Subject: Developer sprayer arm for 150 mm wafer tracks

Hello,

We rebuild wafer tracks and sell spare units through regional service dealers. We need a developer sprayer arm. It stands beside the spin chuck, carries its outlets across the turning wafer, lowers them to spray and lifts them away. We expect 100 a year.

It serves two sprayed developers, a puddle developer and rinse water (1/4 inch tube, 2 bar), and two nitrogen lines (3.2 mm, 1 bar). Nothing may mix, and all jets must land on one straight line along the scan. The developers are alkaline. Each outlet must reach from the wafer's centre to its edge, and all must park at least 40 mm beyond it. Scan speed is 100 mm/s, in steps of 0.5 mm or finer. The nozzle end with filled tubes weighs 0.15 kg, and our hose loop drags with up to 10 N. The lift is at least 30 mm, with an adjustable spraying height. If air fails, the arm must rise. Duty is a wafer a minute, day and night.

The scan runs level. Over its whole motion, without hoses and leads, the unit may take 420 mm along the scan, 290 mm in height and 210 mm in depth. The outlets must spray at least 150 mm in front of its back. Mass is 4 kg at most.

Our rail has two upright holes for 5 mm pins, 26 mm deep and 196 mm apart. Six level M4 screws hold the unit. Along the scan from the first hole, and below the rail, they lie at -70/30, -44.5/11, 75/20, 126/4, 209/10 and 287.5/6 mm.

The track supplies 4 bar air, 24 V at up to 1.5 A, 5 V for sensors, and a unipolar four-phase stepper driver for 0.6 A a phase. Its controller needs home, arm-up and arm-down signals.

Dealers' engineers change nozzles on site with hand keys. A new nozzle must aim within 2 degrees without a jig.

Regards

## Design

**What the wafer asks of the travel**

The wafer spins, so an outlet only has to cover its radius, 75 mm. Six outlets side by side take up 46.75 mm along the scan, and parking adds 40 mm. The travel must be at least 162 mm. I give it 188 mm, which leaves room to stop short of the bumpers.

The moving mass is about 1.35 kg: carriage 0.95, arm 0.25, nozzle end and filled tubes 0.15. Reaching 100 mm/s in 0.1 s takes 1.4 N. Friction of 0.2 on the full 13 N of weight takes 2.7 N, and the hose loop 10 N. The drive must pull about 14 N.

**A straight scan, not a swinging arm**

A swinging arm needs only one pivot. In 210 mm of depth its radius is at most 210 mm, and over 162 mm of travel its arc bows by 210 - √(210² - 81²) = 16 mm. The jets would leave their line, so the carriage runs straight.

Two 9.525 mm shafts of 440C steel lie one above the other, 197 mm apart. Two aluminium cross bars, 298 mm apart, hold them behind a 6 mm main plate. I measure x upward in the track, y along the scan and z out over the wafer. If one shaft carried all 13 N at mid-span it would sag FL³/48EI = 0.09 mm.

**Two rods that cannot fight each other**

The lower rod guides. Two ball bushes sit about 40 mm apart in a slide block. If the arm catches, the motor's full 60 N meets it at the upper rod, 126 mm from the belt, and loads each bush with 60 × 126 / 40.4 = 187 N. They are rated at 230 N.

A second fixed pair on the upper rod would bind. If the cross bars run 25 K warmer than the carriage, they grow 197 × 0.0000236 × 25 = 0.12 mm, and a ball bush has only 0.03 mm of play. So an ear on the far side plate carries two acetal bushes with oblong bores. They hold the carriage upright with 0.075 mm of play and float 0.6 mm each way in height.

**Lifting by tilting about the upper rod**

A vertical slide on the carriage would need its own guides and a cylinder of over 30 mm stroke. The upper rod is already there, so the arm hinges on it. The head sits 138 mm from the rod, and 15 degrees raise it 36 mm. A lever 27.5 mm long turns that into 27.5 × tan 15° = 7.4 mm of piston travel, from a 19 mm cylinder with 12.7 mm stroke.

At 4 bar the piston gives 113 N. Less 28 N of spring, on 27.5 mm, that is 2.3 N·m. A stop screw faces the lever in line with the piston rod. The force then closes through end plate, side plates and cylinder mount, and the upper rod is spared. The same screw sets the spraying height.

On air loss the return spring lifts the arm. Arm and payload ask (0.25 × 9.81 × 70 + 0.15 × 9.81 × 138) / 27.5 = 14 N. The spring gives at least 22 N, and the rest is for seal drag and the tubes' stiffness. The track's valves must vent the cylinder.

The pivot block also slides on the upper rod, taken along by the ear. A push at the nozzle tries to cock it. Its bushes span 51.8 mm, so it jams if friction passes 51.8 / (2 × 138) = 0.19. Carbon-filled PTFE runs at about 0.1.

**Belt and motor**

A screw of 5 mm lead would turn at 1,200 rpm for 100 mm/s, or 4,000 motor steps a second. An XL belt on an 18-tooth pulley moves 91.44 mm a turn and needs 219. A full step is 0.46 mm, a half step 0.23 mm.

The NEMA 23 stepper holds 0.88 N·m, which is 60 N at the 14.55 mm pulley radius. I count on half of that in motion, 30 N against the 14 N needed. Its winding takes 12 V at 0.6 A, so each 24 V feed passes a 20 ohm resistor. The unit draws 1.2 A, or 29 W.

The idler has 12 teeth and is offset by the difference in radii, 4.85 mm. That keeps the clamped run parallel to the rods. It slides 2 mm out to tension the belt and 6.5 mm in to let it over the flanges.

**Six lines, six outlets**

One shared manifold would be smaller, but the media would meet in it. Each line keeps its own outlet. The nozzle body behind the head carries two spray tips; the stream nozzle on the neck carries two 1.6 mm jets and grips the two nitrogen lines. All of them lean 30 degrees outward in one common plane, so they land on one line at any height.

An oblong spigot in a slot of the arm aims each nozzle. With 0.04 mm of play on 3 mm flats it can turn 0.02 / 1.5 rad, or 0.8 degrees. One M4 screw holds it.

**Materials and processes at 100 a year**

No shape here needs a mould or a casting. Plates, bars and blocks are milled from 6061 and anodised, with most holes reached from a face or an edge. Sheet brackets are laser-cut and bent from 304, with inner radii equal to the sheet. Arm and nozzles are 316, because alkaline developer attacks aluminium. Side pins and lever are hardened 420. Idler nut, idler spacer and clevis are 303. The plain bushes, bush spacer and tube saddle are cut from acetal or PTFE.

Shafts, ball bushes, belt, pulleys, motor, cylinder, unions, fittings and switches are bought.

**Tubes and wires**

The four liquid tubes enter through bulkhead unions on the carriage. The two front tubes and the nitrogen lines are tied to the arm below the stream nozzle, so that it feels none of their flexing. The two rear tubes flex between their unions and nylon bushes in the arm bracket. I estimate bends of 38 mm radius or more, still to be tested.

Motor, feeds and home switch share a nine-way plug. Two reed switches and the earth wire leave with the air lines to a six-way plug.

**Assembly and service**

Carriage, arm and plate are built apart. The arm is lowered over the ear and the clevis pin, then the plate over the carriage. Both rods are pushed through from one end and capped. The belt clamp is closed on the belt at the bench, and its foot is screwed to the carriage once the rods are in, from below.

**Check against the brief**

- Reach and parking: met. 188 - 75 - 46.75 leaves 66 mm beyond the edge at the bumper, against 40 mm.
- Speed and step: met by calculation, 30 N against 14 N, and 0.46 mm where 0.5 mm is allowed.
- One landing line: met by geometry, but for 0.8 degrees of aiming play; how the jets fall is to be tested.
- No mixing: met. Six lines have six separate ways, and the closest two, in the stream nozzle, keep 5.25 - 2.5 - 1.5 = 1.25 mm of metal between them.
- Pressure: tightness at 2 bar for the liquids and 1 bar for nitrogen isn't shown yet and must be tested.
- Lift: met, 33 mm at the stream jets and 36 mm at the head.
- Adjustable spraying height: met, by the stop screw, but raising it by more than 3 mm leaves less than 30 mm of lift. The buyer must still say what range he needs; a larger one calls for more tilt.
- Rise on air loss: to be tested; 22 N of spring against 14 N leaves 8 N for seal drag and the tubes' stiffness.
- Space over the whole motion: met, 377 × 255 × 185 mm of the 420 × 290 × 210 mm allowed.
- Outlets in front of the back: met, 168 mm at the nearest jet, for a least distance of 150 mm.
- Mass: met, about 3.3 kg by estimate, with 4 kg as the limit.
- Supply and signals: met, 1.2 A of 1.5 A, with a home switch and two reed switches.
- Rail and screws: met, two 5 × 24 mm pins and six M4 threads at the given places.
- Nozzle change: aim met, 0.8 degrees. Hand keys alone: missed, as the tubes' ear clamps must be cut off and new ones closed with pincers. Before release, screw clamps that a hex key opens, and that fit on hose tails only 10.5 mm apart, must replace all four; the model still has the ear clamps. The rear tubes lie over the stream nozzle's screw and come off first. Whether an aged tube still pulls off its tail by hand is to be tested.
- A wafer a minute: to be tested, above all the tubes and the PTFE bushes.

Weak spots that remain:

- There is no encoder, so lost steps show only at the next homing. There is no brake, so the carriage is free without power.
- The resistors and motor warm the plate by an estimated 25 K.
- Changing the spraying height also changes the jets' lean, degree for degree.
- The frame, the carriage and the arm's root are open anodised aluminium, which the developers attack, so leaked developer must be wiped off soon. Whether mist reaches them day and night is a question to the buyer; if it does, they need a resistant coating before release.

design.py (build123d, millimetres) builds the pieces and their assembly, and ends with product, the parts list, where each made piece names the folder of its shop programs. Its other words: bodies: what moves as one, the first standing still; joins: how the copies of a body hold; joints: a tree, each at 0 in the pose drawn; stops: copies that meet at the end of a range; loops: pins that close a linkage; couples: gears, screws, belts and cables; springs: their two ends; cables: drawn only; order: each copy with the way it comes from, and how far; show: about six seconds of the product at work; stands: false if it is held, hung or bolted down; mounted: what a wall, door or bench holds; along: threaded on before the wire is fixed; part_of: the larger machine; in_place: wound, tied or threaded where it sits; yearly: how many are made in a year; spec: the ratings, loads, sizes and flows of such a product; drives: what moves each axis; tools: tool points with their payload. Part 1 of 3:

FILE: design.py
"""Developer sprayer arm of a wafer track: a belt-driven carriage on two rods, with an arm that an air cylinder tilts."""
import math
from typing import NamedTuple

from build123d import *


# Frame. x = 0 is the left rod, y = 0 the plate's near end, z = 0 the carriage's underside.
ROD_D, ROD_L, ROD_Y, ROD_Z, SPAN = 9.525, 343, 14, 40, 197  # 3/8 inch linear shaft
ROD_CHAMFER, ROD_CENTRE = 0.5, 3
BAR_T, BAR_H, BAR_Y = 10, 22, (49, 347)
CAP_T, CLAMP_GAP, CAP_SCREW_Z, CAP_BREAK = 8, 0.5, 7.7, 0.4
PLATE_W, PLATE_L, PLATE_T, PLATE_X = 75, 368, 6, 19
PLATE_Z = ROD_Z + BAR_H / 2
PLATE_TOP = PLATE_Z + PLATE_T
PLATE_SCREW_X = (24.5, 80.5)
SPARE_HOLE = (90, 60)
MOUNTING_SCREWS = ((64, 6), (83, 31.5))  # through a 3 mm bracket of the track
MOUNTING_THREADS = ((74, 151), (90, 202), (84, 285), (88, 363.5))  # M4 for the track's posts, on both sides of the centre of mass
DOWEL_D, DOWEL_L, DOWEL_PRESS, DOWEL_PLAY, DOWEL_ROOM = 4, 10, 0.02, 0.03, 0.8  # ISO 2338
BAR_DOWEL_X, BAR_DOWEL_OUT = (34.5, 70.5), 2.8
PIN_D, PIN_L, PIN_Y = 5, 24, (76, 272)
PIN_SEAT_D, PIN_SEAT_L, PIN_PRESS = 4, 12, 0.03
LEAD = 0.4  # lead-in of seats

# Motor, NEMA 23 face
MOTOR_X, MOTOR_Y, MOTOR_TURN, MOTOR_LEAD_TURN = 56.5, 323, 50, 155
MOTOR_D, MOTOR_L, MOTOR_FLANGE_T, MOTOR_FRONT, MOTOR_REAR = 57, 76, 5, 17, 17.5
MOTOR_PITCH, MOTOR_PILOT_D, MOTOR_PILOT_H = 47.14, 38.1, 1.6
SHAFT_D, SHAFT_FRONT, SHAFT_REAR, SHAFT_FLAT = 6.35, 25, 19.5, 0.5
ROTOR_D, ROTOR_TEETH, AIR_GAP, POLES, YOKE_D = 28, 50, 0.2, 8, 49
MOTOR_BEARING_D, MOTOR_BEARING_W, MOTOR_BEARING_Z, TIE_CIRCLE = 19, 7, (2, 66), 52.5
MOTOR_LEAD_Z = 64

# Belt drive, XL section: the right run lies parallel to the rods
BELT_PITCH, BELT_W, BELT_TEETH, BELT_Z = 5.08, 9.5, 113, 43.5
BELT_BACK, BELT_LAND, TOOTH_H, TOOTH_TIP, TOOTH_ROOT = 0.78, 0.25, 1.27, 1.39, 2.57
DRIVE_TEETH, IDLER_TEETH, PULLEY_FACE, PULLEY_FLANGE, PULLEY_RIM = 18, 12, 11, 1, 2.8
HUB_D, HUB_L, HUB_SCREW_L = 18, 5, 5  # the hub hangs under the belt, flush with the shaft's end
DRIVE_R, IDLER_R = (teeth * BELT_PITCH / math.tau for teeth in (DRIVE_TEETH, IDLER_TEETH))
RUN_X = MOTOR_X + DRIVE_R
BELT_FREE = (BELT_TEETH * BELT_PITCH - math.pi * (DRIVE_R + IDLER_R)) / 2
RUN_L = BELT_FREE - (DRIVE_R - IDLER_R) ** 2 / BELT_FREE  # closes the loop
IDLER_X, IDLER_Y = RUN_X - IDLER_R, MOTOR_Y - RUN_L
IDLER_SLOT_W, IDLER_TRAVEL = 4.5, (-2, 6.5)  # out to tighten the belt, in to slip it over the flanges
IDLER_NUT_D, IDLER_NUT_T = 18, 4
IDLER_PRESS = 0.015  # seat N7
BEARING_BORE, BEARING_D, BEARING_W, BEARING_RING = 4, 13, 5, 6.9  # bearing 624
SPACER_D, SPACER_NOSE_D, SPACER_DISC = 12, 6.5, 1.5
SPACER_L = PLATE_Z - BELT_Z - BEARING_W
BUMPER_D, BUMPER_L, BUMPER_STUD, BUMPER_X, BUMPER_Z = 15, 20, 10, 30, 36.5

# On the plate
RESISTOR_X, RESISTOR_Y, RESISTOR_L, RESISTOR_W, RESISTOR_H = (47.5, 70), 213, 28, 13.5, 14
RESISTOR_HOLES, RESISTOR_FOOT, RESISTOR_LUG = ((9.9, -9.15), (-9.9, 9.15)), 2, 10  # 25 W aluminium case
SENSOR_X, SENSOR_Y, SENSOR_PITCH = 32.5, 112, 19
SENSOR_EAR, SENSOR_H, SENSOR_W, SENSOR_T, SENSOR_GAP = 2.5, 10.5, 13, 7, 5
MOUNTS, MOUNT_W, MOUNT_H = ((36.5, 135, 90), (44, 270, 0)), 28, 4.5
MARKER_FLAG, LABEL_FLAG, LABEL_HANG = (5, 22), (20, 9), 8
PLUG_AT, PLUG_WAY, PLUG_PITCH, PLUG_L = (-35, 294, 126), (-31, -8, -11), 6.35, 27

# Carriage. Its own y = 0 lies midway between the side plates.
CARRIAGE_Y, SIDE_T, SIDE_H, SIDE_GAP, END_X, END_T, END_BREAK = 234, 6, 25, 44, 211, 8, 1
SIDE_IN, SIDE_OUT = SIDE_GAP / 2, SIDE_GAP / 2 + SIDE_T
SCREW_ROWS = (4.5, 20.5)
BLOCK_W, BLOCK_H, BLOCK_Y, BLOCK_SCREW_X = 22, 50, (-30, 38), 5.5
AIR_WAY_D, AIR_WAY_Y = 10, -3
SEAT_D, BALL_BUSH_L, BUSH_PLAY = 15.875, 22.2, 0.2  # 3/8 x 5/8 x 7/8 inch ball bush
GROOVE_D, GROOVE_W, GROOVE_EDGE, CIRCLIP_T = 16.8, 1.1, 1.5, 1
GROOVE_END = GROOVE_EDGE + GROOVE_W
CIRCLIP_W, CIRCLIP_TAPER, CIRCLIP_GAP, CIRCLIP_LUG, CIRCLIP_HOLE = 2.1, 0.45, 3.6, 2.8, 1.3  # inverted ring JV 16 x 1, in the groove of DIN 472
SLEEVE_D, SLEEVE_BORE = 15.6, 11
SLEEVE_L = BLOCK_Y[1] - BLOCK_Y[0] - 2 * (GROOVE_END + BALL_BUSH_L) - BUSH_PLAY
EAR_R, EAR_ROOT = 8.5, 3.5
EAR_FLOAT, EAR_BORE = 0.6, 9.6  # the ear floats so far each way across the right rod
BUSH_SEAT, BUSH_PRESS, BUSH_BORE, BUSH_FLANGE_D, BUSH_FLANGE_T = 12.7, 0.08, 9.7, 15.6, 1.2  # the bore closes by the press
PIVOT_BUSH_L, EAR_BUSH_L = 6.5, 2.9
MOUNT_X, MOUNT_T = 142, 8

# Air cylinder, along x from its shoulder
CYLINDER_Y, CYLINDER_Z = 9, SIDE_H / 2
HEAD_D, HEAD_L, BARREL_D, BARREL_L, REAR_L, PISTON_D, PISTON_L, STROKE = 24, 20, 20.6, 46, 10, 19, 8, 12.7
HEAD_SPIGOT = 3
NOSE_D, NOSE_L, NOSE_NUT, PISTON_ROD_D, PISTON_ROD_OUT, PISTON_ROD_THREAD = 12, 15, (18, 6), 6, 37, 16
PORTS = ((-HEAD_L / 2, HEAD_D / 2 - 1), (-HEAD_L - BARREL_L - REAR_L / 2, BARREL_D / 2 - 1))  # along the axis, and its flat
ELBOW_W, ELBOW_H, ELBOW_BARB_Z, ELBOW_BARB_L = 7, 9, 5.5, 6
CLEVIS_W, CLEVIS_BACK, CLEVIS_NOSE, CLEVIS_SLOT_W, CLEVIS_SLOT_L, CLEVIS_PRESS = 10, 19, 4.5, 5.2, 11.5, 0.03
STOP_SCREW_L = 25
REED_W, REED_L, REED_LIFT, REED_BAND_W, REED_BAND_T, REED_TURN = 4, 18, 0.5, 5, 0.3, 45
TERMINAL_RING, TERMINAL_T, TERMINAL_NECK, TERMINAL_BARREL, TERMINAL_SLEEVE, TERMINAL_SLEEVE_L = 5.7, 0.75, 5, 3.3, 4.3, 10  # red crimp ring, M3
SOCKET_PITCH, SOCKET_WALL, SOCKET_L = 2, 0.5, 9  # the small plug at the end of the leads

# Sheet brackets on the carriage
SHEET_T, ANGLE_T = 2, 2.5  # each is bent to an inner radius of its own thickness
BEND = 2 * SHEET_T
BRACKET_Y, BRACKET_SCREW_X, RELIEF_W = 30, (46, 60), 2
STOP_TAB_X, STOP_TAB_W, STOP_TAB_H, FLAG_W, FLAG_H = 28, 20, 14, 28, 22
CLAMP_T, CLAMP_L, CLAMP_H, CLAMP_HEEL, CLAMP_FOOT, CLAMP_FOOT_T, CLAMP_PLATE_H = 6, 26, 22, 11, 19, 6, 20
CLAMP_SCREW_Y, CLAMP_SCREW_Z, CLAMP_FOOT_SCREW = 1.5 * BELT_PITCH, 8.5, 15
CLAMP_GROOVES, CLAMP_GROOVE_W, CLAMP_GROOVE_DEPTH, CLAMP_SQUEEZE = 5, 2.8, 1.5, 0.13
CLAMP_X, CLAMP_Z, CLAMP_STEP = RUN_X + BELT_BACK, SIDE_H + SHEET_T, BELT_BACK + BELT_LAND - CLAMP_SQUEEZE
UNION_X, UNION_HOLE, UNION_D, UNION_PITCH = 70, 11.5, 11.1, 1.27  # 7/16-20 bulkhead
UNION_OUT, UNION_RISE = (20, 46), 3
UNION_HEX, UNION_HEX_H, UNION_ENDS, UNION_NUT, UNION_NUT_IN, TUBE_D, LINE_D = 16, 5, (-27.5, 18.2), (14.3, 12.7), 6.7, 6.35, 3.2
UNION_FOOT, UNION_LEG, UNION_H, UNION_SCREW_X = 56, 57, 25, (19, 30)
GROMMET_HOLE, GROMMET_D, GROMMET_LIP, GROMMET_Z = 5, 8, 1.5, 7.4
TAB_X, TAB_W, TAB_OUT, TAB_TOP, TAB_DROP, TAB_SCREW_X, TAB_SCREW_Z = 162.5, 17, 32, 20, 19, 4.2, 5.5
SADDLE_OUT, SADDLE_W, SADDLE_H, SADDLE_WAY, SADDLE_DEPTH, SADDLE_SCREWS = 19.5, 21, 17, 9, 15.5, ((-4.5, -7.5), (4.5, 7.5))

# Arm. Its own frame lies on the right rod: x across the arm, y as the carriage's, z along the arm.
TILT = 15
PIVOT_W, PIVOT_Y = 22, (-17, 40)
NOTCH_W, NOTCH_TOP = SIDE_T + 2 * BUSH_FLANGE_T + 0.25, EAR_R + 0.5
LEVER_FOOT_T, LEVER_FOOT_W, LEVER_W, LEVER_T, LEVER_L, FORK_W, FORK_L = 3, 8, 9.4, 4, 21, 4.15, 7.5
LEVER_SCREW_X, LEVER_ROOT = 8, 0.5
LEVER_ARM = ROD_Z - CYLINDER_Z
PIN_X = SPAN - LEVER_ARM * math.tan(math.radians(TILT))
WEDGE_Y, WEDGE_TOE, WEDGE_LIP, WEDGE_HEEL, WEDGE_TOP = (-10, 37), -6, 13, 22, 37
WEDGE_SCREW_X, WEDGE_SCREW_Y, WEDGE_SCREW_SEAT = 7, (-2, 32), 22
WEDGE_DOWEL_X, WEDGE_DOWEL_Y, WEDGE_DOWEL_OUT = 7.5, (4, 17), 5
WEDGE_WAY_X, WEDGE_WAY_Y, WEDGE_WAY_D, WEDGE_WAY_L, LINER_BORE, LINER_L, LINER_FLANGE, LINER_PRESS = 20, (21.5, 32), 7.9, 22.5, 6.6, 16, (10, 1), 0.1
ARM_IN, ARM_OUT, ARM_T, ARM_KNEE, ARM_BEND, ARM_FILLET = 15, 25, 8, 86, 20, 2
REBATE_X, ARM_SCREW_X, ARM_SCREW_Z = 12, 17.5, (22, 32)
HEAD_X, HEAD_Z, HEAD_R = -14, 137, 6
GUARD_T, GUARD_Z, GUARD_LIP, GUARD_ROOM, GUARD_SCREW_Z = 1, (28, 65), 9, 13.6, (44, 58)
ARM_TIE_Z = 74

# Head. Each medium keeps its own way to its own outlet; a deck is an outlet's distance from the arm's face.
SPRAY_SLANT = 30  # all jets lean so far away from the arm's root, and meet the wafer on one line along the scan
KEY_W, KEY_L, KEY_H, KEY_PLAY, KEY_SCREW = 6, 9, ARM_T - 0.4, 0.04, 5  # each nozzle is aimed by an oblong spigot that ends inside the arm's rolled plate
NOZZLE_D, NOZZLE_L = 11, 22
NOZZLE_FLATS, NOZZLE_DECKS = 8, (7, 17.5)
STREAM_W, STREAM_Y, STREAM_L, STREAM_R = 9, (-6, 5.5), 24, 2  # a block that holds the front tubes' ends
STREAM_DECKS, JET_D, JET_L, GAS_DECKS, GAS_BORE = (5.5, 16), 1.6, 4.5, (10.75, 21.25), 3
PORT_THREAD, PORT_HEX, PORT_HEX_H, PORT_BORE, GASKET_T = 3.5, 7, 3, 2.5, 0.5  # M5 miniature fittings
PORT_H, TAIL_D, TAIL_L, ORIFICE_D = GASKET_T + PORT_HEX_H, 4.9, 8, 0.8
HOSE_CLAMP_BORE, HOSE_CLAMP_W, HOSE_CLAMP_T, HOSE_CLAMP_EAR = 6.6, 5, 0.5, (2.4, 4)  # closed on a tube that the tail swells to 6.8

SCAN = (BAR_Y[0] + BAR_T / 2 + BUMPER_L - CARRIAGE_Y + BRACKET_Y, BAR_Y[1] - BAR_T / 2 - BUMPER_L - CARRIAGE_Y - BRACKET_Y)

PITCH = {3: 0.5, 4: 0.7, 5: 0.8, 6: 1}
CLEAR = {3: 3.4, 4: 4.5}
CAP_HEAD = {3: (5.5, 2.5), 4: (7, 3)}  # head, key
BUTTON_HEAD = {3: (5.7, 1.65, 2), 4: (7.6, 2.2, 2.5)}  # head, height, key
WASHER_T, TOOTH_WASHER_T, DRILL_POINT = 0.8, 0.6, 0.3
X, Y, Z = Vector(1, 0, 0), Vector(0, 1, 0), Vector(0, 0, 1)
UP = (Align.CENTER, Align.CENTER, Align.MIN)
DOWN = (Align.CENTER, Align.CENTER, Align.MAX)


# Holes

class Bore(NamedTuple):
    at: tuple
    along: Vector
    d: float
    depth: float
    through: bool = True
    tap: int = 0
    tap_depth: float = 0
    ream: bool = False
    sink: tuple = ()  # diameter and depth of a counterbore


def clearance(m, at, along, depth, sink=0):
    return Bore(at, along, CLEAR[m], depth, sink=(2 * m, sink) if sink else ())


def tapped(m, at, along, depth):
    return Bore(at, along, m - PITCH[m], depth, tap=m, tap_depth=depth)


def blind(m, at, along, screw):
    """A blind thread for a screw that enters so far."""
    return Bore(at, along, m - PITCH[m], screw + 4 * PITCH[m], False, m, screw + 2 * PITCH[m])


def dowel_seat(at, along, out):
    """Holds a dowel that stands out so far."""
    return Bore(at, along, DOWEL_D - DOWEL_PRESS, DOWEL_L - out + DOWEL_ROOM, False, ream=True)


def dowel_socket(at, along, out):
    """Slips over that dowel."""
    return Bore(at, along, DOWEL_D + DOWEL_PLAY, out + DOWEL_ROOM, False, ream=True)


def seat(hole, lift=0):
    """The mouth of a hole, with z pointing out of it."""
    return Location(Plane(Vector(hole.at) - hole.along * lift, z_dir=-hole.along))


def drill(holes):
    """Cuts holes into the part that is being built."""
    for hole in holes:
        with Locations(seat(hole)):
            Cylinder(hole.d / 2, hole.depth, align=DOWN, mode=Mode.SUBTRACT)
            if hole.tap:
                Cylinder(hole.tap / 2, hole.tap_depth, align=DOWN, mode=Mode.SUBTRACT)
            if hole.sink:
                Cylinder(hole.sink[0] / 2, hole.sink[1], align=DOWN, mode=Mode.SUBTRACT)
            if hole.ream:
                Cone(hole.d / 2, hole.d / 2 + LEAD, LEAD, align=DOWN, mode=Mode.SUBTRACT)
            if not hole.through:
                with Locations((0, 0, -hole.depth)):
                    Cone(0, hole.d / 2, DRILL_POINT * hole.d, align=DOWN, mode=Mode.SUBTRACT)


def circlip_seat(mouth, depth):
    """Cuts a bush seat with its lead-in and circlip groove."""
    with Locations(mouth):
        Cylinder(SEAT_D / 2, depth, align=DOWN, mode=Mode.SUBTRACT)
        Cone(SEAT_D / 2, SEAT_D / 2 + LEAD, LEAD, align=DOWN, mode=Mode.SUBTRACT)
        with Locations((0, 0, -GROOVE_EDGE)):
            Cylinder(GROOVE_D / 2, GROOVE_W, align=DOWN, mode=Mode.SUBTRACT)


def front(y):
    """The plane at y, seen from the front: its x and y are x and z, and it faces -y."""
    return Plane.XZ.offset(-y)


def oblong(plane, width, stretch):
    """A circle drawn out by so much along the plane's x."""
    with BuildSketch(plane) as outline:
        SlotCenterToCenter(stretch, width)
    return outline.sketch


def turned(*points):
    """A half section, as (radius, z), to revolve about z."""
    with BuildSketch(Plane.XZ) as section:
        Polygon(*points, align=None)
    return section.sketch


def upstand(plane, height, t):
    """The section of a bent-up flange whose outer corner lies at the plane's origin."""
    with BuildSketch(plane) as section:
        with Locations((-2 * t, 2 * t)):
            Circle(2 * t)
            Circle(t, mode=Mode.SUBTRACT)
        Rectangle(2 * t, 2 * t, align=(Align.MAX, Align.MIN), mode=Mode.INTERSECT)
        with Locations((0, 2 * t)):
            Rectangle(t, height - 2 * t, align=(Align.MAX, Align.MIN))
    return section.sketch


def hexagon(flats, height, z=0):
    """Adds a hexagon with turned-off corners to the part that is being built."""
    corner = flats / math.sqrt(3)
    edge = (corner - flats / 2) * 0.8
    with BuildPart() as nut:
        with BuildSketch(Plane.XY.offset(z)):
            RegularPolygon(flats / 2, 6, major_radius=False)
        extrude(amount=height)
        revolve(turned((0, z), (flats / 2 - 0.05, z), (corner + 0.05, z + edge), (corner + 0.05, z + height - edge), (flats / 2 - 0.05, z + height), (0, z + height)), mode=Mode.INTERSECT)
    add(nut.part)


def key_socket(key, top, depth):
    with BuildSketch(Plane.XY.offset(top)) as socket:
        RegularPolygon(key / 2, 6, major_radius=False)
    extrude(socket.sketch, amount=-depth, mode=Mode.SUBTRACT)


# Frame

def on_plate(x, y):
    return (x - PLATE_X, y, PLATE_T)


MOTOR = Pos(MOTOR_X, MOTOR_Y, PLATE_TOP) * Rot(0, 0, MOTOR_TURN)
MOTOR_CORNERS = GridLocations(MOTOR_PITCH, MOTOR_PITCH, 2, 2).locations
PLATE_BAR_HOLES = [clearance(4, on_plate(x, y), -Z, PLATE_T) for y in BAR_Y for x in PLATE_SCREW_X]
PLATE_MOTOR_HOLES = [tapped(4, on_plate(p.X, p.Y), -Z, PLATE_T) for p in ((MOTOR * corner).position for corner in MOTOR_CORNERS)]
PLATE_RESISTOR_HOLES = [tapped(3, on_plate(x + dx, RESISTOR_Y + dy), -Z, PLATE_T) for x in RESISTOR_X for dx, dy in RESISTOR_HOLES]
PLATE_SENSOR_HOLES = [tapped(3, on_plate(SENSOR_X + side * SENSOR_PITCH / 2, SENSOR_Y), -Z, PLATE_T) for side in (-1, 1)]
PLATE_MOUNTING_HOLES = [tapped(4, on_plate(x, y), -Z, PLATE_T) for x, y in MOUNTING_SCREWS]
PLATE_HOLES = [*PLATE_BAR_HOLES, *PLATE_MOTOR_HOLES, *PLATE_RESISTOR_HOLES, *PLATE_SENSOR_HOLES, *PLATE_MOUNTING_HOLES,
               *[tapped(4, on_plate(x, y), -Z, PLATE_T) for x, y in MOUNTING_THREADS], clearance(4, on_plate(*SPARE_HOLE), -Z, PLATE_T)]
PLATE_DOWEL_HOLES = [dowel_socket((x - PLATE_X, y, 0), Z, BAR_DOWEL_OUT) for y in BAR_Y for x in BAR_DOWEL_X]
PLATE_SLOT = [on_plate(IDLER_X, IDLER_Y + travel) for travel in IDLER_TRAVEL]
PLATE_PILOT = Bore(on_plate(MOTOR_X, MOTOR_Y), -Z, MOTOR_PILOT_D + 0.1, PLATE_T, ream=True)
PLATE_PIN_HOLES = [Bore((PLATE_W, y, PLATE_T / 2), -X, PIN_SEAT_D, PIN_SEAT_L + 2, False, ream=True) for y in PIN_Y]


def make_main_plate():
    with BuildPart() as plate:
        Box(PLATE_W, PLATE_L, PLATE_T, align=Align.MIN)
        with BuildSketch():  # the idler's slot, which its nut covers
            with Locations(on_plate(IDLER_X, IDLER_Y + sum(IDLER_TRAVEL) / 2)[:2]):
                SlotCenterToCenter(IDLER_TRAVEL[1] - IDLER_TRAVEL[0], IDLER_SLOT_W, rotation=90)
        extrude(amount=PLATE_T, mode=Mode.SUBTRACT)
        drill([PLATE_PILOT, *PLATE_HOLES, *PLATE_PIN_HOLES, *PLATE_DOWEL_HOLES])
    return plate.part


BAR_END_HOLES = [blind(3, (x, 0, side * CAP_SCREW_Z), way, 8) for x, way in ((CLAMP_GAP / 2, X), (SPAN - CLAMP_GAP / 2, -X)) for side in (-1, 1)]
BAR_TOP_HOLES = [blind(4, (x, 0, BAR_H / 2), -Z, 9.2) for x in PLATE_SCREW_X]
BAR_DOWEL_HOLES = [dowel_seat((x, 0, BAR_H / 2), -Z, BAR_DOWEL_OUT) for x in BAR_DOWEL_X]
BAR_BUMPER_HOLE = tapped(4, (BUMPER_X, -BAR_T / 2, BUMPER_Z - ROD_Z), Y, BAR_T)


def bar_outline():
    with BuildSketch(front(-BAR_T / 2)) as outline:
        with Locations((SPAN / 2, 0)):
            Rectangle(SPAN - CLAMP_GAP, BAR_H)
        with Locations((0, 0), (SPAN, 0)):
            Circle(ROD_D / 2, mode=Mode.SUBTRACT)
    return outline.sketch


def make_cross_bar():
    with BuildPart() as bar:
        extrude(bar_outline(), amount=-BAR_T)
        drill([*BAR_END_HOLES, *BAR_TOP_HOLES, *BAR_DOWEL_HOLES, BAR_BUMPER_HOLE])
    return bar.part


CAP_HOLES = [clearance(3, (CAP_T, 0, side * CAP_SCREW_Z), -X, CAP_T - CLAMP_GAP / 2) for side in (-1, 1)]


def cap_outline():
    with BuildSketch(front(-BAR_T / 2)) as outline:
        with Locations((CAP_T, 0)):
            Rectangle(CAP_T - CLAMP_GAP / 2, BAR_H, align=(Align.MAX, Align.CENTER))
        chamfer(outline.vertices().group_by(Axis.X)[-1], CAP_BREAK)
        Circle(ROD_D / 2, mode=Mode.SUBTRACT)
    return outline.sketch


def make_rod_cap():
    with BuildPart() as cap:
        extrude(cap_outline(), amount=-BAR_T)
        drill(CAP_HOLES)
    return cap.part


def make_side_pin():
    with BuildPart() as pin:
        Cylinder(PIN_D / 2, PIN_L, align=UP)
        Cylinder((PIN_SEAT_D + PIN_PRESS) / 2, PIN_SEAT_L, align=DOWN)
        ends = pin.edges().filter_by(GeomType.CIRCLE).sort_by(Axis.Z)
        chamfer([ends[0], ends[-1]], LEAD)
    return pin.part


IDLER_NUT_HOLE = tapped(4, (0, 0, IDLER_NUT_T), -Z, IDLER_NUT_T)
SPACER_HOLE = Bore((0, 0, SPACER_L), -Z, BEARING_BORE + 0.1, SPACER_L)


def make_idler_nut():
    with BuildPart() as nut:
        Cylinder(IDLER_NUT_D / 2, IDLER_NUT_T, align=UP)
        chamfer(nut.edges().sort_by(Axis.Z)[-1], LEAD)
        drill([IDLER_NUT_HOLE])
    return nut.part


def make_idler_spacer():
    with BuildPart() as spacer:
        Cylinder(SPACER_D / 2, SPACER_DISC, align=UP)
        Cylinder(SPACER_NOSE_D / 2, SPACER_L, align=UP)
        drill([SPACER_HOLE])
    return spacer.part


# Carriage

def block_screws(side):
    return [(side * sign * BLOCK_SCREW_X, z) for sign, z in zip((-1, 1), SCREW_ROWS)]


MOUNT_SCREWS = [(MOUNT_X + MOUNT_T / 2, z) for z in SCREW_ROWS]
BLOCK_BOTTOM = ROD_Z + BLOCK_W / 2 - BLOCK_H
BLOCK_MOUTHS = [Bore((0, y, ROD_Z), way, SEAT_D, BLOCK_Y[1] - BLOCK_Y[0], ream=True) for y, way in zip(BLOCK_Y, (Y, -Y))]
BLOCK_HOLES = {side: [blind(3, (x, side * SIDE_IN, z), -side * Y, 6) for x, z in block_screws(side)] for side in (-1, 1)}
BLOCK_AIR_WAY = Bore((BLOCK_W / 2, AIR_WAY_Y, CYLINDER_Z), -X, AIR_WAY_D, BLOCK_W)


def make_slide_block():
    with BuildPart() as block:
        with Locations((0, BLOCK_Y[0], SIDE_H)):
            Box(BLOCK_W, BLOCK_Y[1] - BLOCK_Y[0], BLOCK_BOTTOM + BLOCK_H - SIDE_H, align=(Align.CENTER, Align.MIN, Align.MIN))
        with Locations((0, 0, BLOCK_BOTTOM)):  # the tongue between the side plates
            Box(BLOCK_W, SIDE_GAP, SIDE_H - BLOCK_BOTTOM, align=UP)
        for mouth in BLOCK_MOUTHS:
            circlip_seat(seat(mouth), mouth.depth)
        drill([*BLOCK_HOLES[-1], *BLOCK_HOLES[1], BLOCK_AIR_WAY])
    return block.part


def make_bush_spacer():
    with BuildPart() as sleeve:
        Cylinder(SLEEVE_D / 2, SLEEVE_L, align=UP)
        Hole(SLEEVE_BORE / 2)
    return sleeve.part


def side_holes(side):
    """Holes in a side plate's outer face. The plate's y = 0 is its middle plane."""
    y, way = side * SIDE_T / 2, -side * Y
    return ([clearance(3, (x, y, z), way, SIDE_T) for x, z in block_screws(side) + MOUNT_SCREWS]
            + [tapped(3, (x, y, CYLINDER_Z), way, SIDE_T) for x in UNION_SCREW_X]
            + [tapped(3, (TAB_X + sign * TAB_SCREW_X, y, TAB_SCREW_Z), way, SIDE_T) for sign in (-1, 1) if side > 0])


SIDE_EDGE_HOLES = [blind(3, (END_X, 0, z), -X, 8) for z in SCREW_ROWS] + [blind(3, (x, 0, SIDE_H), -Z, 6) for x in BRACKET_SCREW_X]


def side_outline(ear):
    with BuildSketch(front(-SIDE_T / 2)) as outline:
        with Locations((-BLOCK_W / 2, 0)):
            Rectangle(END_X + BLOCK_W / 2, SIDE_H, align=Align.MIN)
        if ear:  # rides on the right rod, inside the pivot block
            with Locations((SPAN, ROD_Z)):
                Circle(EAR_R)
                Rectangle(2 * EAR_R, ROD_Z, align=(Align.CENTER, Align.MAX))
            fillet([v for v in outline.vertices() if abs(v.Y - SIDE_H) < 0.01 and abs(v.X - SPAN) < EAR_R + 0.01], EAR_ROOT)
    return outline.sketch


def make_near_side_plate():
    with BuildPart() as plate:
        extrude(side_outline(ear=False), amount=-SIDE_T)
        drill(side_holes(-1) + SIDE_EDGE_HOLES)
    return plate.part


def make_far_side_plate():
    with BuildPart() as plate:
        extrude(side_outline(ear=True), amount=-SIDE_T)
        ear = Plane((SPAN, 0, ROD_Z), X, Y)
        extrude(oblong(ear, BUSH_SEAT, 2 * EAR_FLOAT), amount=SIDE_T, both=True, mode=Mode.SUBTRACT)  # oblong, so that the bushes can't turn
        chamfer(plate.edges(Select.LAST).filter_by(Axis.Y, reverse=True), LEAD)
        drill(side_holes(1) + SIDE_EDGE_HOLES)
    return plate.part


def make_ear_bush():  # its oblong bore holds the carriage level and leaves the span free
    with BuildPart() as bush:
        extrude(oblong(Plane.XY, BUSH_FLANGE_D, 2 * EAR_FLOAT), amount=BUSH_FLANGE_T)
        extrude(oblong(Plane.XY, BUSH_SEAT + BUSH_PRESS, 2 * EAR_FLOAT), amount=-EAR_BUSH_L)
        chamfer(bush.edges().group_by(Axis.Z)[0], LEAD)
        extrude(oblong(Plane.XY, EAR_BORE + BUSH_PRESS, 2 * EAR_FLOAT), amount=EAR_BUSH_L, both=True, mode=Mode.SUBTRACT)
        chamfer(bush.faces().sort_by(Axis.Z)[-1].inner_wires()[0].edges(), LEAD)
    return bush.part


def make_pivot_bush():
    with BuildPart() as bush:
        Cylinder(BUSH_FLANGE_D / 2, BUSH_FLANGE_T, align=UP)
        Cylinder((BUSH_SEAT + BUSH_PRESS) / 2, PIVOT_BUSH_L, align=DOWN)
        chamfer(bush.edges().sort_by(Axis.Z)[0], LEAD)
        Hole(BUSH_BORE / 2)
    return bush.part


MOUNT_NOSE_HOLE = Bore((MOUNT_T, CYLINDER_Y, CYLINDER_Z), -X, NOSE_D + 0.2, MOUNT_T)
MOUNT_HOLES = [blind(3, (MOUNT_T / 2, side * SIDE_IN, z), -side * Y, 6) for side in (-1, 1) for z in SCREW_ROWS]


def make_cylinder_mount():
    with BuildPart() as mount:
        Box(MOUNT_T, SIDE_GAP, SIDE_H, align=(Align.MIN, Align.CENTER, Align.MIN))
        drill([MOUNT_NOSE_HOLE, *MOUNT_HOLES])
    return mount.part


END_HOLES = [clearance(3, (END_T, side * (SIDE_IN + SIDE_T / 2), z), -X, END_T) for side in (-1, 1) for z in SCREW_ROWS]
END_STOP_HOLE = tapped(4, (END_T, CYLINDER_Y, CYLINDER_Z), -X, END_T)


def end_outline():
    with BuildSketch(Plane.YZ) as outline:
        Rectangle(2 * SIDE_OUT, SIDE_H, align=(Align.CENTER, Align.MIN))
        chamfer(outline.vertices(), END_BREAK)
    return outline.sketch


def make_end_plate():
    with BuildPart() as plate:
        extrude(end_outline(), amount=END_T)
        drill([*END_HOLES, END_STOP_HOLE])
    return plate.part


CLEVIS_ROD_HOLE = blind(6, (-CLEVIS_BACK, 0, 0), X, 8.5)
CLEVIS_PIN_HOLE = Bore((0, -CLEVIS_W / 2, 0), Y, DOWEL_D - CLEVIS_PRESS, CLEVIS_W, ream=True)


def make_clevis():
    with BuildPart() as clevis:
        with Locations((CLEVIS_NOSE, 0, 0)):
            Box(CLEVIS_BACK + CLEVIS_NOSE, CLEVIS_W, CLEVIS_W, align=(Align.MAX, Align.CENTER, Align.CENTER))
            Box(CLEVIS_SLOT_L, CLEVIS_SLOT_W, CLEVIS_W, align=(Align.MAX, Align.CENTER, Align.CENTER), mode=Mode.SUBTRACT)
        drill([CLEVIS_ROD_HOLE, CLEVIS_PIN_HOLE])
    return clevis.part


# The drive bracket lies on the side plates. Its flanges: outer corner's middle, the way it faces, width, height.
FLAG_X = SENSOR_X - SHEET_T / 2
BRACKET_FLANGES = [((STOP_TAB_X, -BRACKET_Y), -Y, STOP_TAB_W, STOP_TAB_H), ((STOP_TAB_X, BRACKET_Y), Y, STOP_TAB_W, STOP_TAB_H),
                   ((FLAG_X, 0), -X, FLAG_W, FLAG_H)]
BRACKET_HOLES = [clearance(3, (x, side * (SIDE_IN + SIDE_T / 2), SHEET_T), -Z, SHEET_T) for x in BRACKET_SCREW_X for side in (-1, 1)]
BRACKET_CLAMP_HOLES = [clearance(3, (CLAMP_X - CLAMP_FOOT_SCREW, side * CLAMP_SCREW_Y, 0), Z, SHEET_T) for side in (-1, 1)]


def bracket_base():
    left, right = STOP_TAB_X - STOP_TAB_W / 2, CLAMP_X
    with BuildSketch() as base:
        with Locations((right, 0)):
            Rectangle(right - left, 2 * (BRACKET_Y - BEND), align=(Align.MAX, Align.CENTER))
            Rectangle(right - left - STOP_TAB_W - 2 * RELIEF_W, 2 * BRACKET_Y, align=(Align.MAX, Align.CENTER))
        with Locations((FLAG_X + BEND, 0)):
            Rectangle(FLAG_H, FLAG_W + 2 * RELIEF_W, align=(Align.MAX, Align.CENTER), mode=Mode.SUBTRACT)
            with GridLocations(0, FLAG_W + RELIEF_W, 1, 2):
                SlotOverall(2 * RELIEF_W, RELIEF_W, mode=Mode.SUBTRACT)
    return base.sketch


def make_drive_bracket():
    with BuildPart() as bracket:
        extrude(bracket_base(), amount=SHEET_T)
        for corner, way, width, height in BRACKET_FLANGES:
            extrude(upstand(Plane(corner, way, way.cross(Z)), height, SHEET_T), amount=width / 2, both=True)
        drill(BRACKET_HOLES + BRACKET_CLAMP_HOLES)
    return bracket.part


# The belt clamp is closed on the belt at the bench; its foot is then screwed to the drive bracket from below. Its x = 0 is the belt's back.
CLAMP_HOLES = [tapped(3, (0, side * CLAMP_SCREW_Y, CLAMP_SCREW_Z), -X, CLAMP_STEP + CLAMP_T) for side in (-1, 1)]
CLAMP_FOOT_HOLES = [tapped(3, (-CLAMP_FOOT_SCREW, side * CLAMP_SCREW_Y, 0), Z, CLAMP_FOOT_T) for side in (-1, 1)]
CLAMP_PLATE_HOLES = [clearance(3, (side * CLAMP_SCREW_Y, CLAMP_SCREW_Z, SHEET_T), -Z, SHEET_T) for side in (-1, 1)]
CLAMP_TEETH_Z = BELT_Z - BELT_W / 2 - CLAMP_Z
CLAMP_GROOVE_Y = [(k - CLAMP_GROOVES // 2) * BELT_PITCH for k in range(CLAMP_GROOVES)]


def make_belt_clamp():
    with BuildPart() as clamp:
        with Locations((-CLAMP_STEP, 0, 0)):
            Box(CLAMP_T, CLAMP_L, CLAMP_H, align=(Align.MAX, Align.CENTER, Align.MIN))
        Box(CLAMP_FOOT, CLAMP_L, CLAMP_FOOT_T, align=(Align.MAX, Align.CENTER, Align.MIN))
        Box(CLAMP_STEP, CLAMP_L, CLAMP_HEEL, align=(Align.MAX, Align.CENTER, Align.MIN))  # the screws draw this heel home; it is a little lower than the belt is thick
        with BuildSketch(Plane.YZ):
            with Locations(*[(y, CLAMP_H) for y in CLAMP_GROOVE_Y]):
                SlotCenterToCenter(2 * (CLAMP_H - CLAMP_TEETH_Z), CLAMP_GROOVE_W, rotation=90)
        extrude(amount=-CLAMP_STEP - CLAMP_GROOVE_DEPTH, mode=Mode.SUBTRACT)
        drill(CLAMP_HOLES + CLAMP_FOOT_HOLES)
    return clamp.part


def clamp_plate_outline():
    with BuildSketch() as outline:
        with Locations((0, CLAMP_H)):
            RectangleRounded(CLAMP_L, CLAMP_PLATE_H, SHEET_T / 2, align=(Align.CENTER, Align.MAX))
    return outline.sketch


def make_belt_clamp_plate():
    with BuildPart() as plate:
        extrude(clamp_plate_outline(), amount=SHEET_T)
        drill(CLAMP_PLATE_HOLES)
    return plate.part


# The union bracket's outer corner is its origin: the foot lies along -x, the web stands along z.
UNION_FOOT_HOLES = [clearance(3, (x - UNION_X, 0, ANGLE_T), -Z, ANGLE_T) for x in UNION_SCREW_X]
UNION_WEB_HOLES = [Bore((0, UNION_RISE, z), -X, UNION_HOLE, ANGLE_T) for z in UNION_OUT]
GROMMET_HOLES = [Bore((0, side * GROMMET_Z, sum(UNION_OUT) / 2), -X, GROMMET_HOLE, ANGLE_T) for side in (-1, 1)]


def angle_bracket(foot, leg, width, holes, t):
    with BuildPart() as bracket:
        with Locations((-foot, 0, 0)):
            Box(foot - 2 * t, width, t, align=(Align.MIN, Align.CENTER, Align.MIN))
        extrude(upstand(Plane.XZ, leg, t), amount=width / 2, both=True)
        drill(holes)
    return bracket.part


def make_union_bracket():
    return angle_bracket(UNION_FOOT, UNION_LEG, UNION_H, UNION_FOOT_HOLES + UNION_WEB_HOLES + GROMMET_HOLES, ANGLE_T)


TAB_FOOT_HOLES = [clearance(3, (TAB_SCREW_Z - TAB_TOP, side * TAB_SCREW_X, ANGLE_T), -Z, ANGLE_T) for side in (-1, 1)]
TAB_SADDLE_HOLES = [clearance(3, (0, x, SADDLE_OUT + y), -X, ANGLE_T) for x, y in SADDLE_SCREWS]


def make_tube_tab():
    return angle_bracket(TAB_DROP, TAB_OUT, TAB_W, TAB_FOOT_HOLES + TAB_SADDLE_HOLES, ANGLE_T)


SADDLE_HOLES = [blind(3, (x, y, 0), -Z, 7.5) for x, y in SADDLE_SCREWS]


def make_tube_saddle():
    with BuildPart() as saddle:
        Box(TAB_W, SADDLE_W, SADDLE_H, align=DOWN)
        Box(TAB_W, SADDLE_WAY, SADDLE_DEPTH, align=DOWN, mode=Mode.SUBTRACT)  # the tube floats in it, and flexes all the way from its union
        drill(SADDLE_HOLES)
    return saddle.part


# Arm

NOTCH_Y = SIDE_IN + SIDE_T / 2
PIVOT_MOUTHS = [Bore((0, y, 0), way, BUSH_SEAT, PIVOT_Y[1] - PIVOT_Y[0], ream=True) for y, way in zip(PIVOT_Y, (Y, -Y))]
PIVOT_SINK = GROOVE_END + BUSH_FLANGE_T
PIVOT_SEATS = [mouth._replace(at=Vector(mouth.at) + mouth.along * PIVOT_SINK, depth=PIVOT_BUSH_L) for mouth in PIVOT_MOUTHS]
PIVOT_TOP_HOLES = [blind(3, (WEDGE_SCREW_X, y, PIVOT_W / 2), -Z, 5) for y in WEDGE_SCREW_Y]
PIVOT_DOWEL_HOLES = [dowel_seat((WEDGE_DOWEL_X, y, PIVOT_W / 2), -Z, WEDGE_DOWEL_OUT) for y in WEDGE_DOWEL_Y]
PIVOT_LEVER_HOLES = [blind(3, (side * LEVER_SCREW_X, CYLINDER_Y, -PIVOT_W / 2), Z, 5) for side in (-1, 1)]


def make_pivot_block():
    with BuildPart() as block:
        with BuildSketch(front(PIVOT_Y[0])):
            Rectangle(PIVOT_W, PIVOT_W)
            Circle(BUSH_SEAT / 2, mode=Mode.SUBTRACT)
        extrude(amount=PIVOT_Y[0] - PIVOT_Y[1])
        for mouth in PIVOT_MOUTHS:
            circlip_seat(seat(mouth), PIVOT_SINK)
        with Locations((0, NOTCH_Y, NOTCH_TOP)):  # straddles the carriage's ear
            Box(PIVOT_W, NOTCH_W, PIVOT_W, align=DOWN, mode=Mode.SUBTRACT)
        drill(PIVOT_SEATS + PIVOT_TOP_HOLES + PIVOT_DOWEL_HOLES + PIVOT_LEVER_HOLES)
    return block.part


LEVER_HOLES = [clearance(3, (side * LEVER_SCREW_X, 0, -LEVER_FOOT_T), Z, LEVER_FOOT_T) for side in (-1, 1)]


def make_lever():
    with BuildPart() as lever:
        Box(PIVOT_W, LEVER_FOOT_W, LEVER_FOOT_T, align=DOWN)
        Box(LEVER_W, LEVER_T, LEVER_L, align=DOWN)
        fillet(lever.faces().filter_by(Axis.Z).sort_by(Axis.Z)[1].inner_wires()[0].edges(), LEVER_ROOT)
        with BuildSketch(Plane.XZ):
            with Locations((0, -LEVER_L)):
                RectangleRounded(FORK_W, 2 * FORK_L, LEVER_ROOT)
        extrude(amount=LEVER_T, both=True, mode=Mode.SUBTRACT)
        drill(LEVER_HOLES)
    return lever.part


WEDGE_HOLES = [clearance(3, (WEDGE_SCREW_X, y, WEDGE_TOP), -Z, WEDGE_TOP - PIVOT_W / 2, WEDGE_TOP - WEDGE_SCREW_SEAT) for y in WEDGE_SCREW_Y]
WEDGE_WAYS = [Bore((WEDGE_WAY_X, y, WEDGE_TOP), -Z, WEDGE_WAY_D, WEDGE_WAY_L) for y in WEDGE_WAY_Y]
WEDGE_ARM_HOLES = [blind(3, (ARM_SCREW_X, WEDGE_Y[0] + ARM_T, z), Y, 7.3) for z in ARM_SCREW_Z]
WEDGE_DOWEL_HOLES = [dowel_socket(hole.at, Z, WEDGE_DOWEL_OUT) for hole in PIVOT_DOWEL_HOLES]
WEDGE_CORNERS = ((WEDGE_TOE, PIVOT_W / 2), (PIVOT_W / 2, PIVOT_W / 2), (ARM_OUT, WEDGE_HEEL), (ARM_OUT, WEDGE_TOP), (ARM_IN, WEDGE_TOP), (WEDGE_TOE, WEDGE_LIP))


def wedge_outline():
    with BuildSketch(front(WEDGE_Y[0])) as outline:
        Polygon(*WEDGE_CORNERS, align=None)
    return outline.sketch


def make_arm_bracket():
    with BuildPart() as wedge:
        extrude(wedge_outline(), amount=WEDGE_Y[0] - WEDGE_Y[1])
        with Locations((REBATE_X, WEDGE_Y[0], 0)):  # rebate for the arm's foot
            Box(ARM_OUT - REBATE_X, ARM_T, WEDGE_TOP, align=Align.MIN, mode=Mode.SUBTRACT)
        drill(WEDGE_HOLES + WEDGE_WAYS + WEDGE_ARM_HOLES + WEDGE_DOWEL_HOLES)
    return wedge.part


# The arm itself lies flat: y along it, its front face at z = ARM_T.
HEAD, SPRAY, NECK = Vector(HEAD_X, HEAD_Z), -X.rotate(Axis.Z, -SPRAY_SLANT), Y.rotate(Axis.Z, ARM_BEND)
KNEE = Vector((ARM_IN + ARM_OUT) / 2, ARM_KNEE - (ARM_OUT - ARM_IN) / 2 * math.tan(math.radians(ARM_BEND / 2)))
THROAT = KNEE + NECK * ((HEAD - KNEE).cross(SPRAY).Z / NECK.cross(SPRAY).Z)  # where the line of the jets crosses the neck
NOZZLE_SEATS = [Plane(HEAD, -SPRAY, -Z), Plane(THROAT + Z * ARM_T, NECK.cross(Z), Z)]  # behind the head, and on the neck's front
ARM_FACE_HOLES = [clearance(3, (ARM_SCREW_X, z, ARM_T), -Z, ARM_T, 3.3) for z in ARM_SCREW_Z]
ARM_GUARD_HOLES = [tapped(3, (ARM_OUT, z, ARM_T / 2), -X, ARM_OUT - ARM_IN) for z in GUARD_SCREW_Z]


def key_outline(plane=Plane.XY, play=KEY_PLAY):
    return oblong(Plane(plane.origin, plane.y_dir, plane.z_dir), KEY_W - play, KEY_L - KEY_W)


def arm_outline():
    lean = math.tan(math.radians(ARM_BEND))
    inner_knee = ARM_KNEE - (ARM_OUT - ARM_IN) * math.tan(math.radians(ARM_BEND / 2))
    top, under = HEAD_Z + HEAD_R, HEAD_Z - HEAD_R
    throat = (ARM_IN - (under - inner_knee) * lean, under)
    with BuildSketch() as outline:
        Polygon(*WEDGE_CORNERS, align=None)  # the foot lies flush in the bracket
        with Locations((REBATE_X, 0)):
            Rectangle(ARM_OUT - REBATE_X, WEDGE_TOP, align=Align.MIN, mode=Mode.INTERSECT)
        Polygon((ARM_IN, WEDGE_TOP), (ARM_OUT, WEDGE_TOP), (ARM_OUT, ARM_KNEE), (ARM_OUT - (top - ARM_KNEE) * lean, top),
                (HEAD_X, top), (HEAD_X, under), throat, (ARM_IN, inner_knee), align=None)
        fillet([outline.vertices().sort_by_distance(corner)[0] for corner in (throat, (ARM_IN, inner_knee))], ARM_FILLET)
        with Locations(HEAD):
            Circle(HEAD_R)
    return outline.sketch


def make_arm():
    with BuildPart() as arm:
        extrude(arm_outline(), amount=ARM_T)
        for plane in NOZZLE_SEATS:
            extrude(key_outline(plane, play=0), amount=-ARM_T, mode=Mode.SUBTRACT)
        drill(ARM_FACE_HOLES + ARM_GUARD_HOLES)
    return arm.part


GUARD_W, GUARD_MID, GUARD_FOOT = GUARD_Z[1] - GUARD_Z[0], sum(GUARD_Z) / 2, GUARD_T + GUARD_ROOM + ARM_T
GUARD_HOLES = [clearance(3, (ARM_T / 2 - GUARD_FOOT, z - GUARD_MID, 0), Z, GUARD_T) for z in GUARD_SCREW_Z]


def make_tube_guard():
    return angle_bracket(GUARD_FOOT, GUARD_LIP, GUARD_W, GUARD_HOLES, GUARD_T)


# Both nozzles stand on the arm's face at z = 0, with their spigots below it.
KEY_HOLE = blind(4, (0, 0, -KEY_H), Z, KEY_SCREW)
NOZZLE_PORTS = [tapped(5, (NOZZLE_FLATS / 2, 0, z), -X, NOZZLE_FLATS) for z in NOZZLE_DECKS]  # a hose fitting at one end, a spray tip at the other
JET = Y.rotate(Axis.Z, 90 - SPRAY_SLANT - ARM_BEND)
STREAM_PORTS = [blind(5, (0, STREAM_Y[0], z), Y, PORT_THREAD) for z in STREAM_DECKS]
STREAM_JETS = [Bore(JET * JET_L + Z * z, -JET, JET_D, JET_L, False) for z in STREAM_DECKS]
GAS_WAYS = [Bore(JET * JET_L + Z * z, -JET, GAS_BORE, JET_L + STREAM_W) for z in GAS_DECKS]  # grip the open ends of the 3.2 mm lines


def nozzle_outline():
    with BuildSketch() as outline:
        Circle(NOZZLE_D / 2)
        Rectangle(NOZZLE_FLATS, 2 * NOZZLE_D, mode=Mode.INTERSECT)  # the gaskets seat on these flats
    return outline.sketch


def make_nozzle_body():
    with BuildPart() as nozzle:
        extrude(nozzle_outline(), amount=NOZZLE_L)
        extrude(key_outline(), amount=-KEY_H)
        levels = nozzle.edges().group_by(Axis.Z)
        chamfer(levels[0] + levels[-1], LEAD)
        drill([KEY_HOLE, *NOZZLE_PORTS])
    return nozzle.part


def stream_outline():
    with BuildSketch() as outline:
        with Locations((0, STREAM_Y[0])):
            Rectangle(STREAM_W, STREAM_Y[1] - STREAM_Y[0], align=(Align.CENTER, Align.MIN))
        fillet(outline.vertices().sort_by_distance((STREAM_W, STREAM_Y[1]))[0], STREAM_R)
        with Locations(Location(Plane(JET * JET_L, JET, Z))):  # the jets leave square to this face
            Rectangle(STREAM_W, 2 * STREAM_W, align=(Align.MIN, Align.CENTER), mode=Mode.SUBTRACT)
    return outline.sketch


def make_stream_nozzle():
    with BuildPart() as nozzle:
        extrude(stream_outline(), amount=STREAM_L)
        extrude(key_outline(), amount=-KEY_H)
        levels = nozzle.edges().group_by(Axis.Z)
        chamfer(levels[0] + levels[-1], LEAD)
        drill([KEY_HOLE, *STREAM_PORTS, *STREAM_JETS, *GAS_WAYS])
    return nozzle.part


# Bought: fasteners and guides

def shank(m, length):
    revolve(turned((0, 0), (0, -length), (0.38 * m, -length), (m / 2, 0.12 * m - length), (m / 2, 0)))


def make_cap_screw(m, length):
    head, key = CAP_HEAD[m]
    with BuildPart() as screw:
        Cylinder(head / 2, m, align=UP)
        chamfer(screw.edges().sort_by(Axis.Z)[-1], m / 10)
        shank(m, length)
        key_socket(key, m, 0.55 * m)
    return screw.part


def make_button_screw(m, length):
    head, height, key = BUTTON_HEAD[m]
    with BuildPart() as screw:
        with BuildSketch(Plane.XZ):
            with BuildLine():
                crown, rim = (0.65 * key, height), (head / 2, 0.15 * height)
                Polyline(crown, (0, height), (0, 0), (head / 2, 0), rim)
                RadiusArc(rim, crown, -m)
            make_face()
        revolve()
        shank(m, length)
        key_socket(key, height, height * 2 / 3)
    return screw.part


def make_set_screw(length):
    with BuildPart() as screw:
        shank(3, length)
        key_socket(1.5, 0, 1.2)
    return screw.part


def make_nut(d, flats, height):
    with BuildPart() as nut:
        hexagon(flats, height)
        Hole(d / 2)
    return nut.part


def make_washer(bore, d, t):
    with BuildPart() as washer:
        Cylinder(d / 2, t, align=UP)
        Hole(bore / 2)
    return washer.part


def make_tooth_washer():
    with BuildPart() as washer:
        with BuildSketch():
            Circle(3)
            with PolarLocations(3, 6):
                Rectangle(1.4, 1.2, mode=Mode.SUBTRACT)
            Circle(1.6, mode=Mode.SUBTRACT)
        extrude(amount=TOOTH_WASHER_T)
    return washer.part


def make_dowel():
    with BuildPart() as pin:
        Cylinder(DOWEL_D / 2, DOWEL_L, align=UP)
        chamfer(pin.edges().filter_by(GeomType.CIRCLE), LEAD)
    return pin.part


def make_circlip():  # its lugs point outward, into the groove, and leave a round bore for the rod
    with BuildPart() as ring:
        with BuildSketch():
            Circle(GROOVE_D / 2)
            Rectangle(CIRCLIP_GAP + 2 * CIRCLIP_LUG, GROOVE_D, align=(Align.CENTER, Align.MAX), mode=Mode.INTERSECT)  # the lugs
            with Locations((0, CIRCLIP_TAPER)):  # the band thins toward them
                Circle(GROOVE_D / 2 - CIRCLIP_TAPER)
            Circle(GROOVE_D / 2 - CIRCLIP_W, mode=Mode.SUBTRACT)
            with PolarLocations((GROOVE_D - CIRCLIP_W) / 2, 2, 245, 50, endpoint=True):  # plier holes
                Circle(CIRCLIP_HOLE / 2, mode=Mode.SUBTRACT)
            Rectangle(CIRCLIP_GAP, GROOVE_D, align=(Align.CENTER, Align.MAX), mode=Mode.SUBTRACT)
        extrude(amount=CIRCLIP_T)
    return ring.part


def make_guide_rod():
    with BuildPart() as rod:
        Cylinder(ROD_D / 2, ROD_L, align=UP)
        chamfer(rod.edges().filter_by(GeomType.CIRCLE), ROD_CHAMFER)
        with Locations(Pos(0, 0, ROD_L), Rot(180, 0, 0)):  # 60 degree centres
            Cone(0, ROD_CENTRE / 2, ROD_CENTRE / 2 / math.tan(math.radians(30)), align=DOWN, mode=Mode.SUBTRACT)
    return rod.part


def make_ball_bush():
    with BuildPart() as bush:
        Cylinder(SEAT_D / 2, BALL_BUSH_L, align=UP)
        chamfer(bush.edges().filter_by(GeomType.CIRCLE), 0.3)
        with Locations((0, 0, 0), (0, 0, BALL_BUSH_L)):  # the wipers lie a little inside the sleeve
            Cylinder(SEAT_D / 2 - 1.4, 1, mode=Mode.SUBTRACT)
        Hole(ROD_D / 2 + 0.015)
    return bush.part

def make_bumper():
    with BuildPart() as bumper:
        Cylinder(BUMPER_D / 2, BUMPER_L, align=UP)
        fillet(bumper.edges().sort_by(Axis.Z)[-1], 1)
        shank(4, BUMPER_STUD)
    return bumper.part


# Bought: the stepper motor, standing on its flange

STACK = (MOTOR_FRONT, MOTOR_L - MOTOR_REAR)
TIE_PLACES = PolarLocations(TIE_CIRCLE / 2, 4, 45).locations


def make_motor_front_cap():
    with BuildPart() as cap:
        with BuildSketch():
            RectangleRounded(MOTOR_D + 0.2, MOTOR_D + 0.2, (MOTOR_D - MOTOR_PITCH) / 2)
            with Locations(MOTOR_CORNERS):
                Circle(2.5, mode=Mode.SUBTRACT)
        extrude(amount=MOTOR_FLANGE_T)
        Cylinder(MOTOR_D / 2, MOTOR_FRONT, align=UP)
        Cylinder(MOTOR_PILOT_D / 2, MOTOR_PILOT_H, align=DOWN)
        with Locations((0, 0, MOTOR_BEARING_Z[0])):
            Cylinder(MOTOR_BEARING_D / 2, MOTOR_FRONT, align=UP, mode=Mode.SUBTRACT)
        with Locations((0, 0, MOTOR_BEARING_Z[0] + MOTOR_BEARING_W)):
            Cylinder(YOKE_D / 2, MOTOR_FRONT, align=UP, mode=Mode.SUBTRACT)
        Hole(SHAFT_D / 2 + 0.5)
        with Locations(TIE_PLACES):
            with Locations((0, 0, MOTOR_FRONT)):
                Hole(1, MOTOR_FRONT - MOTOR_FLANGE_T)
    return cap.part


def make_motor_rear_cap():
    with BuildPart() as cap:
        with Locations((0, 0, STACK[1])):
            Cylinder(MOTOR_D / 2, MOTOR_REAR, align=UP)
            chamfer(cap.edges().sort_by(Axis.Z)[-1], 0.6)
            Cylinder(YOKE_D / 2, MOTOR_BEARING_Z[1] - STACK[1], align=UP, mode=Mode.SUBTRACT)
        Cylinder(MOTOR_BEARING_D / 2, MOTOR_BEARING_Z[1] + MOTOR_BEARING_W, align=UP, mode=Mode.SUBTRACT)
        Cylinder(SHAFT_D / 2 + 0.5, MOTOR_L, align=UP, mode=Mode.SUBTRACT)
        with Locations(TIE_PLACES):
            Cylinder(1, MOTOR_L - 2, align=UP, mode=Mode.SUBTRACT)
        with Locations(Rot(0, 0, MOTOR_LEAD_TURN) * Pos(MOTOR_D / 2, 0, MOTOR_LEAD_Z) * Rot(0, 90, 0)):  # way for the six leads
            Cylinder(3.2, 18, mode=Mode.SUBTRACT)
    return cap.part


def make_motor_stator():
    with BuildPart() as stator:
        with BuildSketch(Plane.XY.offset(STACK[0])):
            Circle(ROTOR_D / 2 + 2)
            with PolarLocations(ROTOR_D / 2, POLES, 180 / POLES):  # slots between the pole shoes
                Rectangle(6, 2, mode=Mode.SUBTRACT)
            with PolarLocations(ROTOR_D / 2, POLES):
                Rectangle((YOKE_D - ROTOR_D) / 2 + 0.4, 5, align=(Align.MIN, Align.CENTER))
            Circle(ROTOR_D / 2 + AIR_GAP, mode=Mode.SUBTRACT)
        extrude(amount=STACK[1] - STACK[0])
        with BuildSketch(Plane.XY.offset(STACK[0])):
            Circle(MOTOR_D / 2 - 0.2)
            Circle(YOKE_D / 2, mode=Mode.SUBTRACT)
            with Locations(TIE_PLACES):
                Circle(1, mode=Mode.SUBTRACT)
        extrude(amount=STACK[1] - STACK[0])
    return stator.part


def make_motor_windings():
    with BuildPart() as windings:
        with BuildSketch(*[Plane(Rot(0, 0, k * 360 / POLES) * Pos(ROTOR_D / 2 + 2.5, 0, sum(STACK) / 2) * Rot(0, 90, 0)) for k in range(POLES)]):
            RectangleRounded(STACK[1] - STACK[0] + 6, 11, 3)
            Rectangle(STACK[1] - STACK[0], 5, mode=Mode.SUBTRACT)
        extrude(amount=6.5)
    return windings.part


def make_motor_tie_rods():
    with BuildPart() as rods:
        with Locations(*[Pos(0, 0, MOTOR_FLANGE_T) * place for place in TIE_PLACES]):
            Cylinder(0.9, MOTOR_L - 2 - MOTOR_FLANGE_T, align=UP)
    return rods.part


def make_motor_rotor():
    cup = (STACK[1] - STACK[0] - 4) / 2
    with BuildPart() as rotor:
        with Locations((0, 0, -SHAFT_FRONT)):
            Cylinder(SHAFT_D / 2, SHAFT_FRONT + MOTOR_L + SHAFT_REAR, align=UP)
        chamfer(rotor.edges().filter_by(GeomType.CIRCLE), LEAD)
        with Locations((SHAFT_D / 2 - SHAFT_FLAT, 0, -MOTOR_PILOT_H)):  # flat for the pulley's set screw
            Box(SHAFT_D, SHAFT_D, SHAFT_FRONT, align=(Align.MIN, Align.CENTER, Align.MAX), mode=Mode.SUBTRACT)
        with Locations((0, 0, MOTOR_BEARING_Z[0] + MOTOR_BEARING_W)):  # shoulders for the bearings
            Cylinder(SHAFT_D / 2 + 1, MOTOR_BEARING_Z[1] - MOTOR_BEARING_Z[0] - MOTOR_BEARING_W, align=UP)
        for z, turn in ((STACK[0], 0), (STACK[1] - cup, 180 / ROTOR_TEETH)):  # two cups, half a tooth apart
            with BuildSketch(Plane.XY.offset(z)):
                Circle(ROTOR_D / 2)
                with PolarLocations(ROTOR_D / 2, ROTOR_TEETH, turn):
                    Circle(0.5, mode=Mode.SUBTRACT)
            extrude(amount=cup)
        with Locations((0, 0, sum(STACK) / 2)):  # the magnet between them
            Cylinder(ROTOR_D / 2 - 2, 4)
    return rotor.part


def make_motor_bearing():
    with BuildPart() as bearing:
        Cylinder(MOTOR_BEARING_D / 2, MOTOR_BEARING_W, align=UP)
        with BuildSketch(Plane.XY, Plane.XY.offset(MOTOR_BEARING_W)):
            Circle(MOTOR_BEARING_D / 2 - 1.5)
            Circle(SHAFT_D / 2 + 1.5, mode=Mode.SUBTRACT)
        extrude(amount=0.4, both=True, mode=Mode.SUBTRACT)
        Hole(SHAFT_D / 2 + 0.02)
    return bearing.part


# Bought: belt, pulleys and idler bearings, about the belt's middle plane

def toothed_wheel(teeth, phase):
    outside = teeth * BELT_PITCH / math.tau - BELT_LAND
    with BuildSketch(Plane.XY.offset(-PULLEY_FACE / 2)) as rim:
        Circle(outside)
        with PolarLocations(outside, teeth, phase):
            Polygon((0.2, 1.6), (-TOOTH_H - 0.2, 0.8), (-TOOTH_H - 0.2, -0.8), (0.2, -1.6), align=None, mode=Mode.SUBTRACT)
    extrude(rim.sketch, amount=PULLEY_FACE)
    with Locations(*[(0, 0, side * (PULLEY_FACE + PULLEY_FLANGE) / 2) for side in (-1, 1)]):
        Cylinder(outside + PULLEY_RIM, PULLEY_FLANGE)


BELT_START = (MOTOR_Y - CARRIAGE_Y) % BELT_PITCH  # a tooth lies in the middle of the clamp
BELT_SLANT = 2 * math.atan2(DRIVE_R - IDLER_R, RUN_L)
HUB_Z = PULLEY_FACE / 2 + PULLEY_FLANGE
HUB_HOLES = [tapped(3, way * (HUB_D / 2) - Z * (HUB_Z + HUB_L / 2), -way, HUB_D / 2) for way in (X, -Y)]


def make_drive_pulley():
    with BuildPart() as pulley:
        toothed_wheel(DRIVE_TEETH, -math.degrees(BELT_START / DRIVE_R))
        with Locations((0, 0, -HUB_Z)):
            Cylinder(HUB_D / 2, HUB_L, align=DOWN)
        Hole(SHAFT_D / 2)
        drill(HUB_HOLES)
    return pulley.part


def make_idler_pulley():
    with BuildPart() as pulley:
        toothed_wheel(IDLER_TEETH, math.degrees((RUN_L - BELT_START) % BELT_PITCH / IDLER_R))
        with Locations((0, 0, -BEARING_W)):
            Cylinder((BEARING_D - IDLER_PRESS) / 2, PULLEY_FACE + BEARING_W, align=UP, mode=Mode.SUBTRACT)
        Hole(BEARING_D / 2 - 1)
    return pulley.part
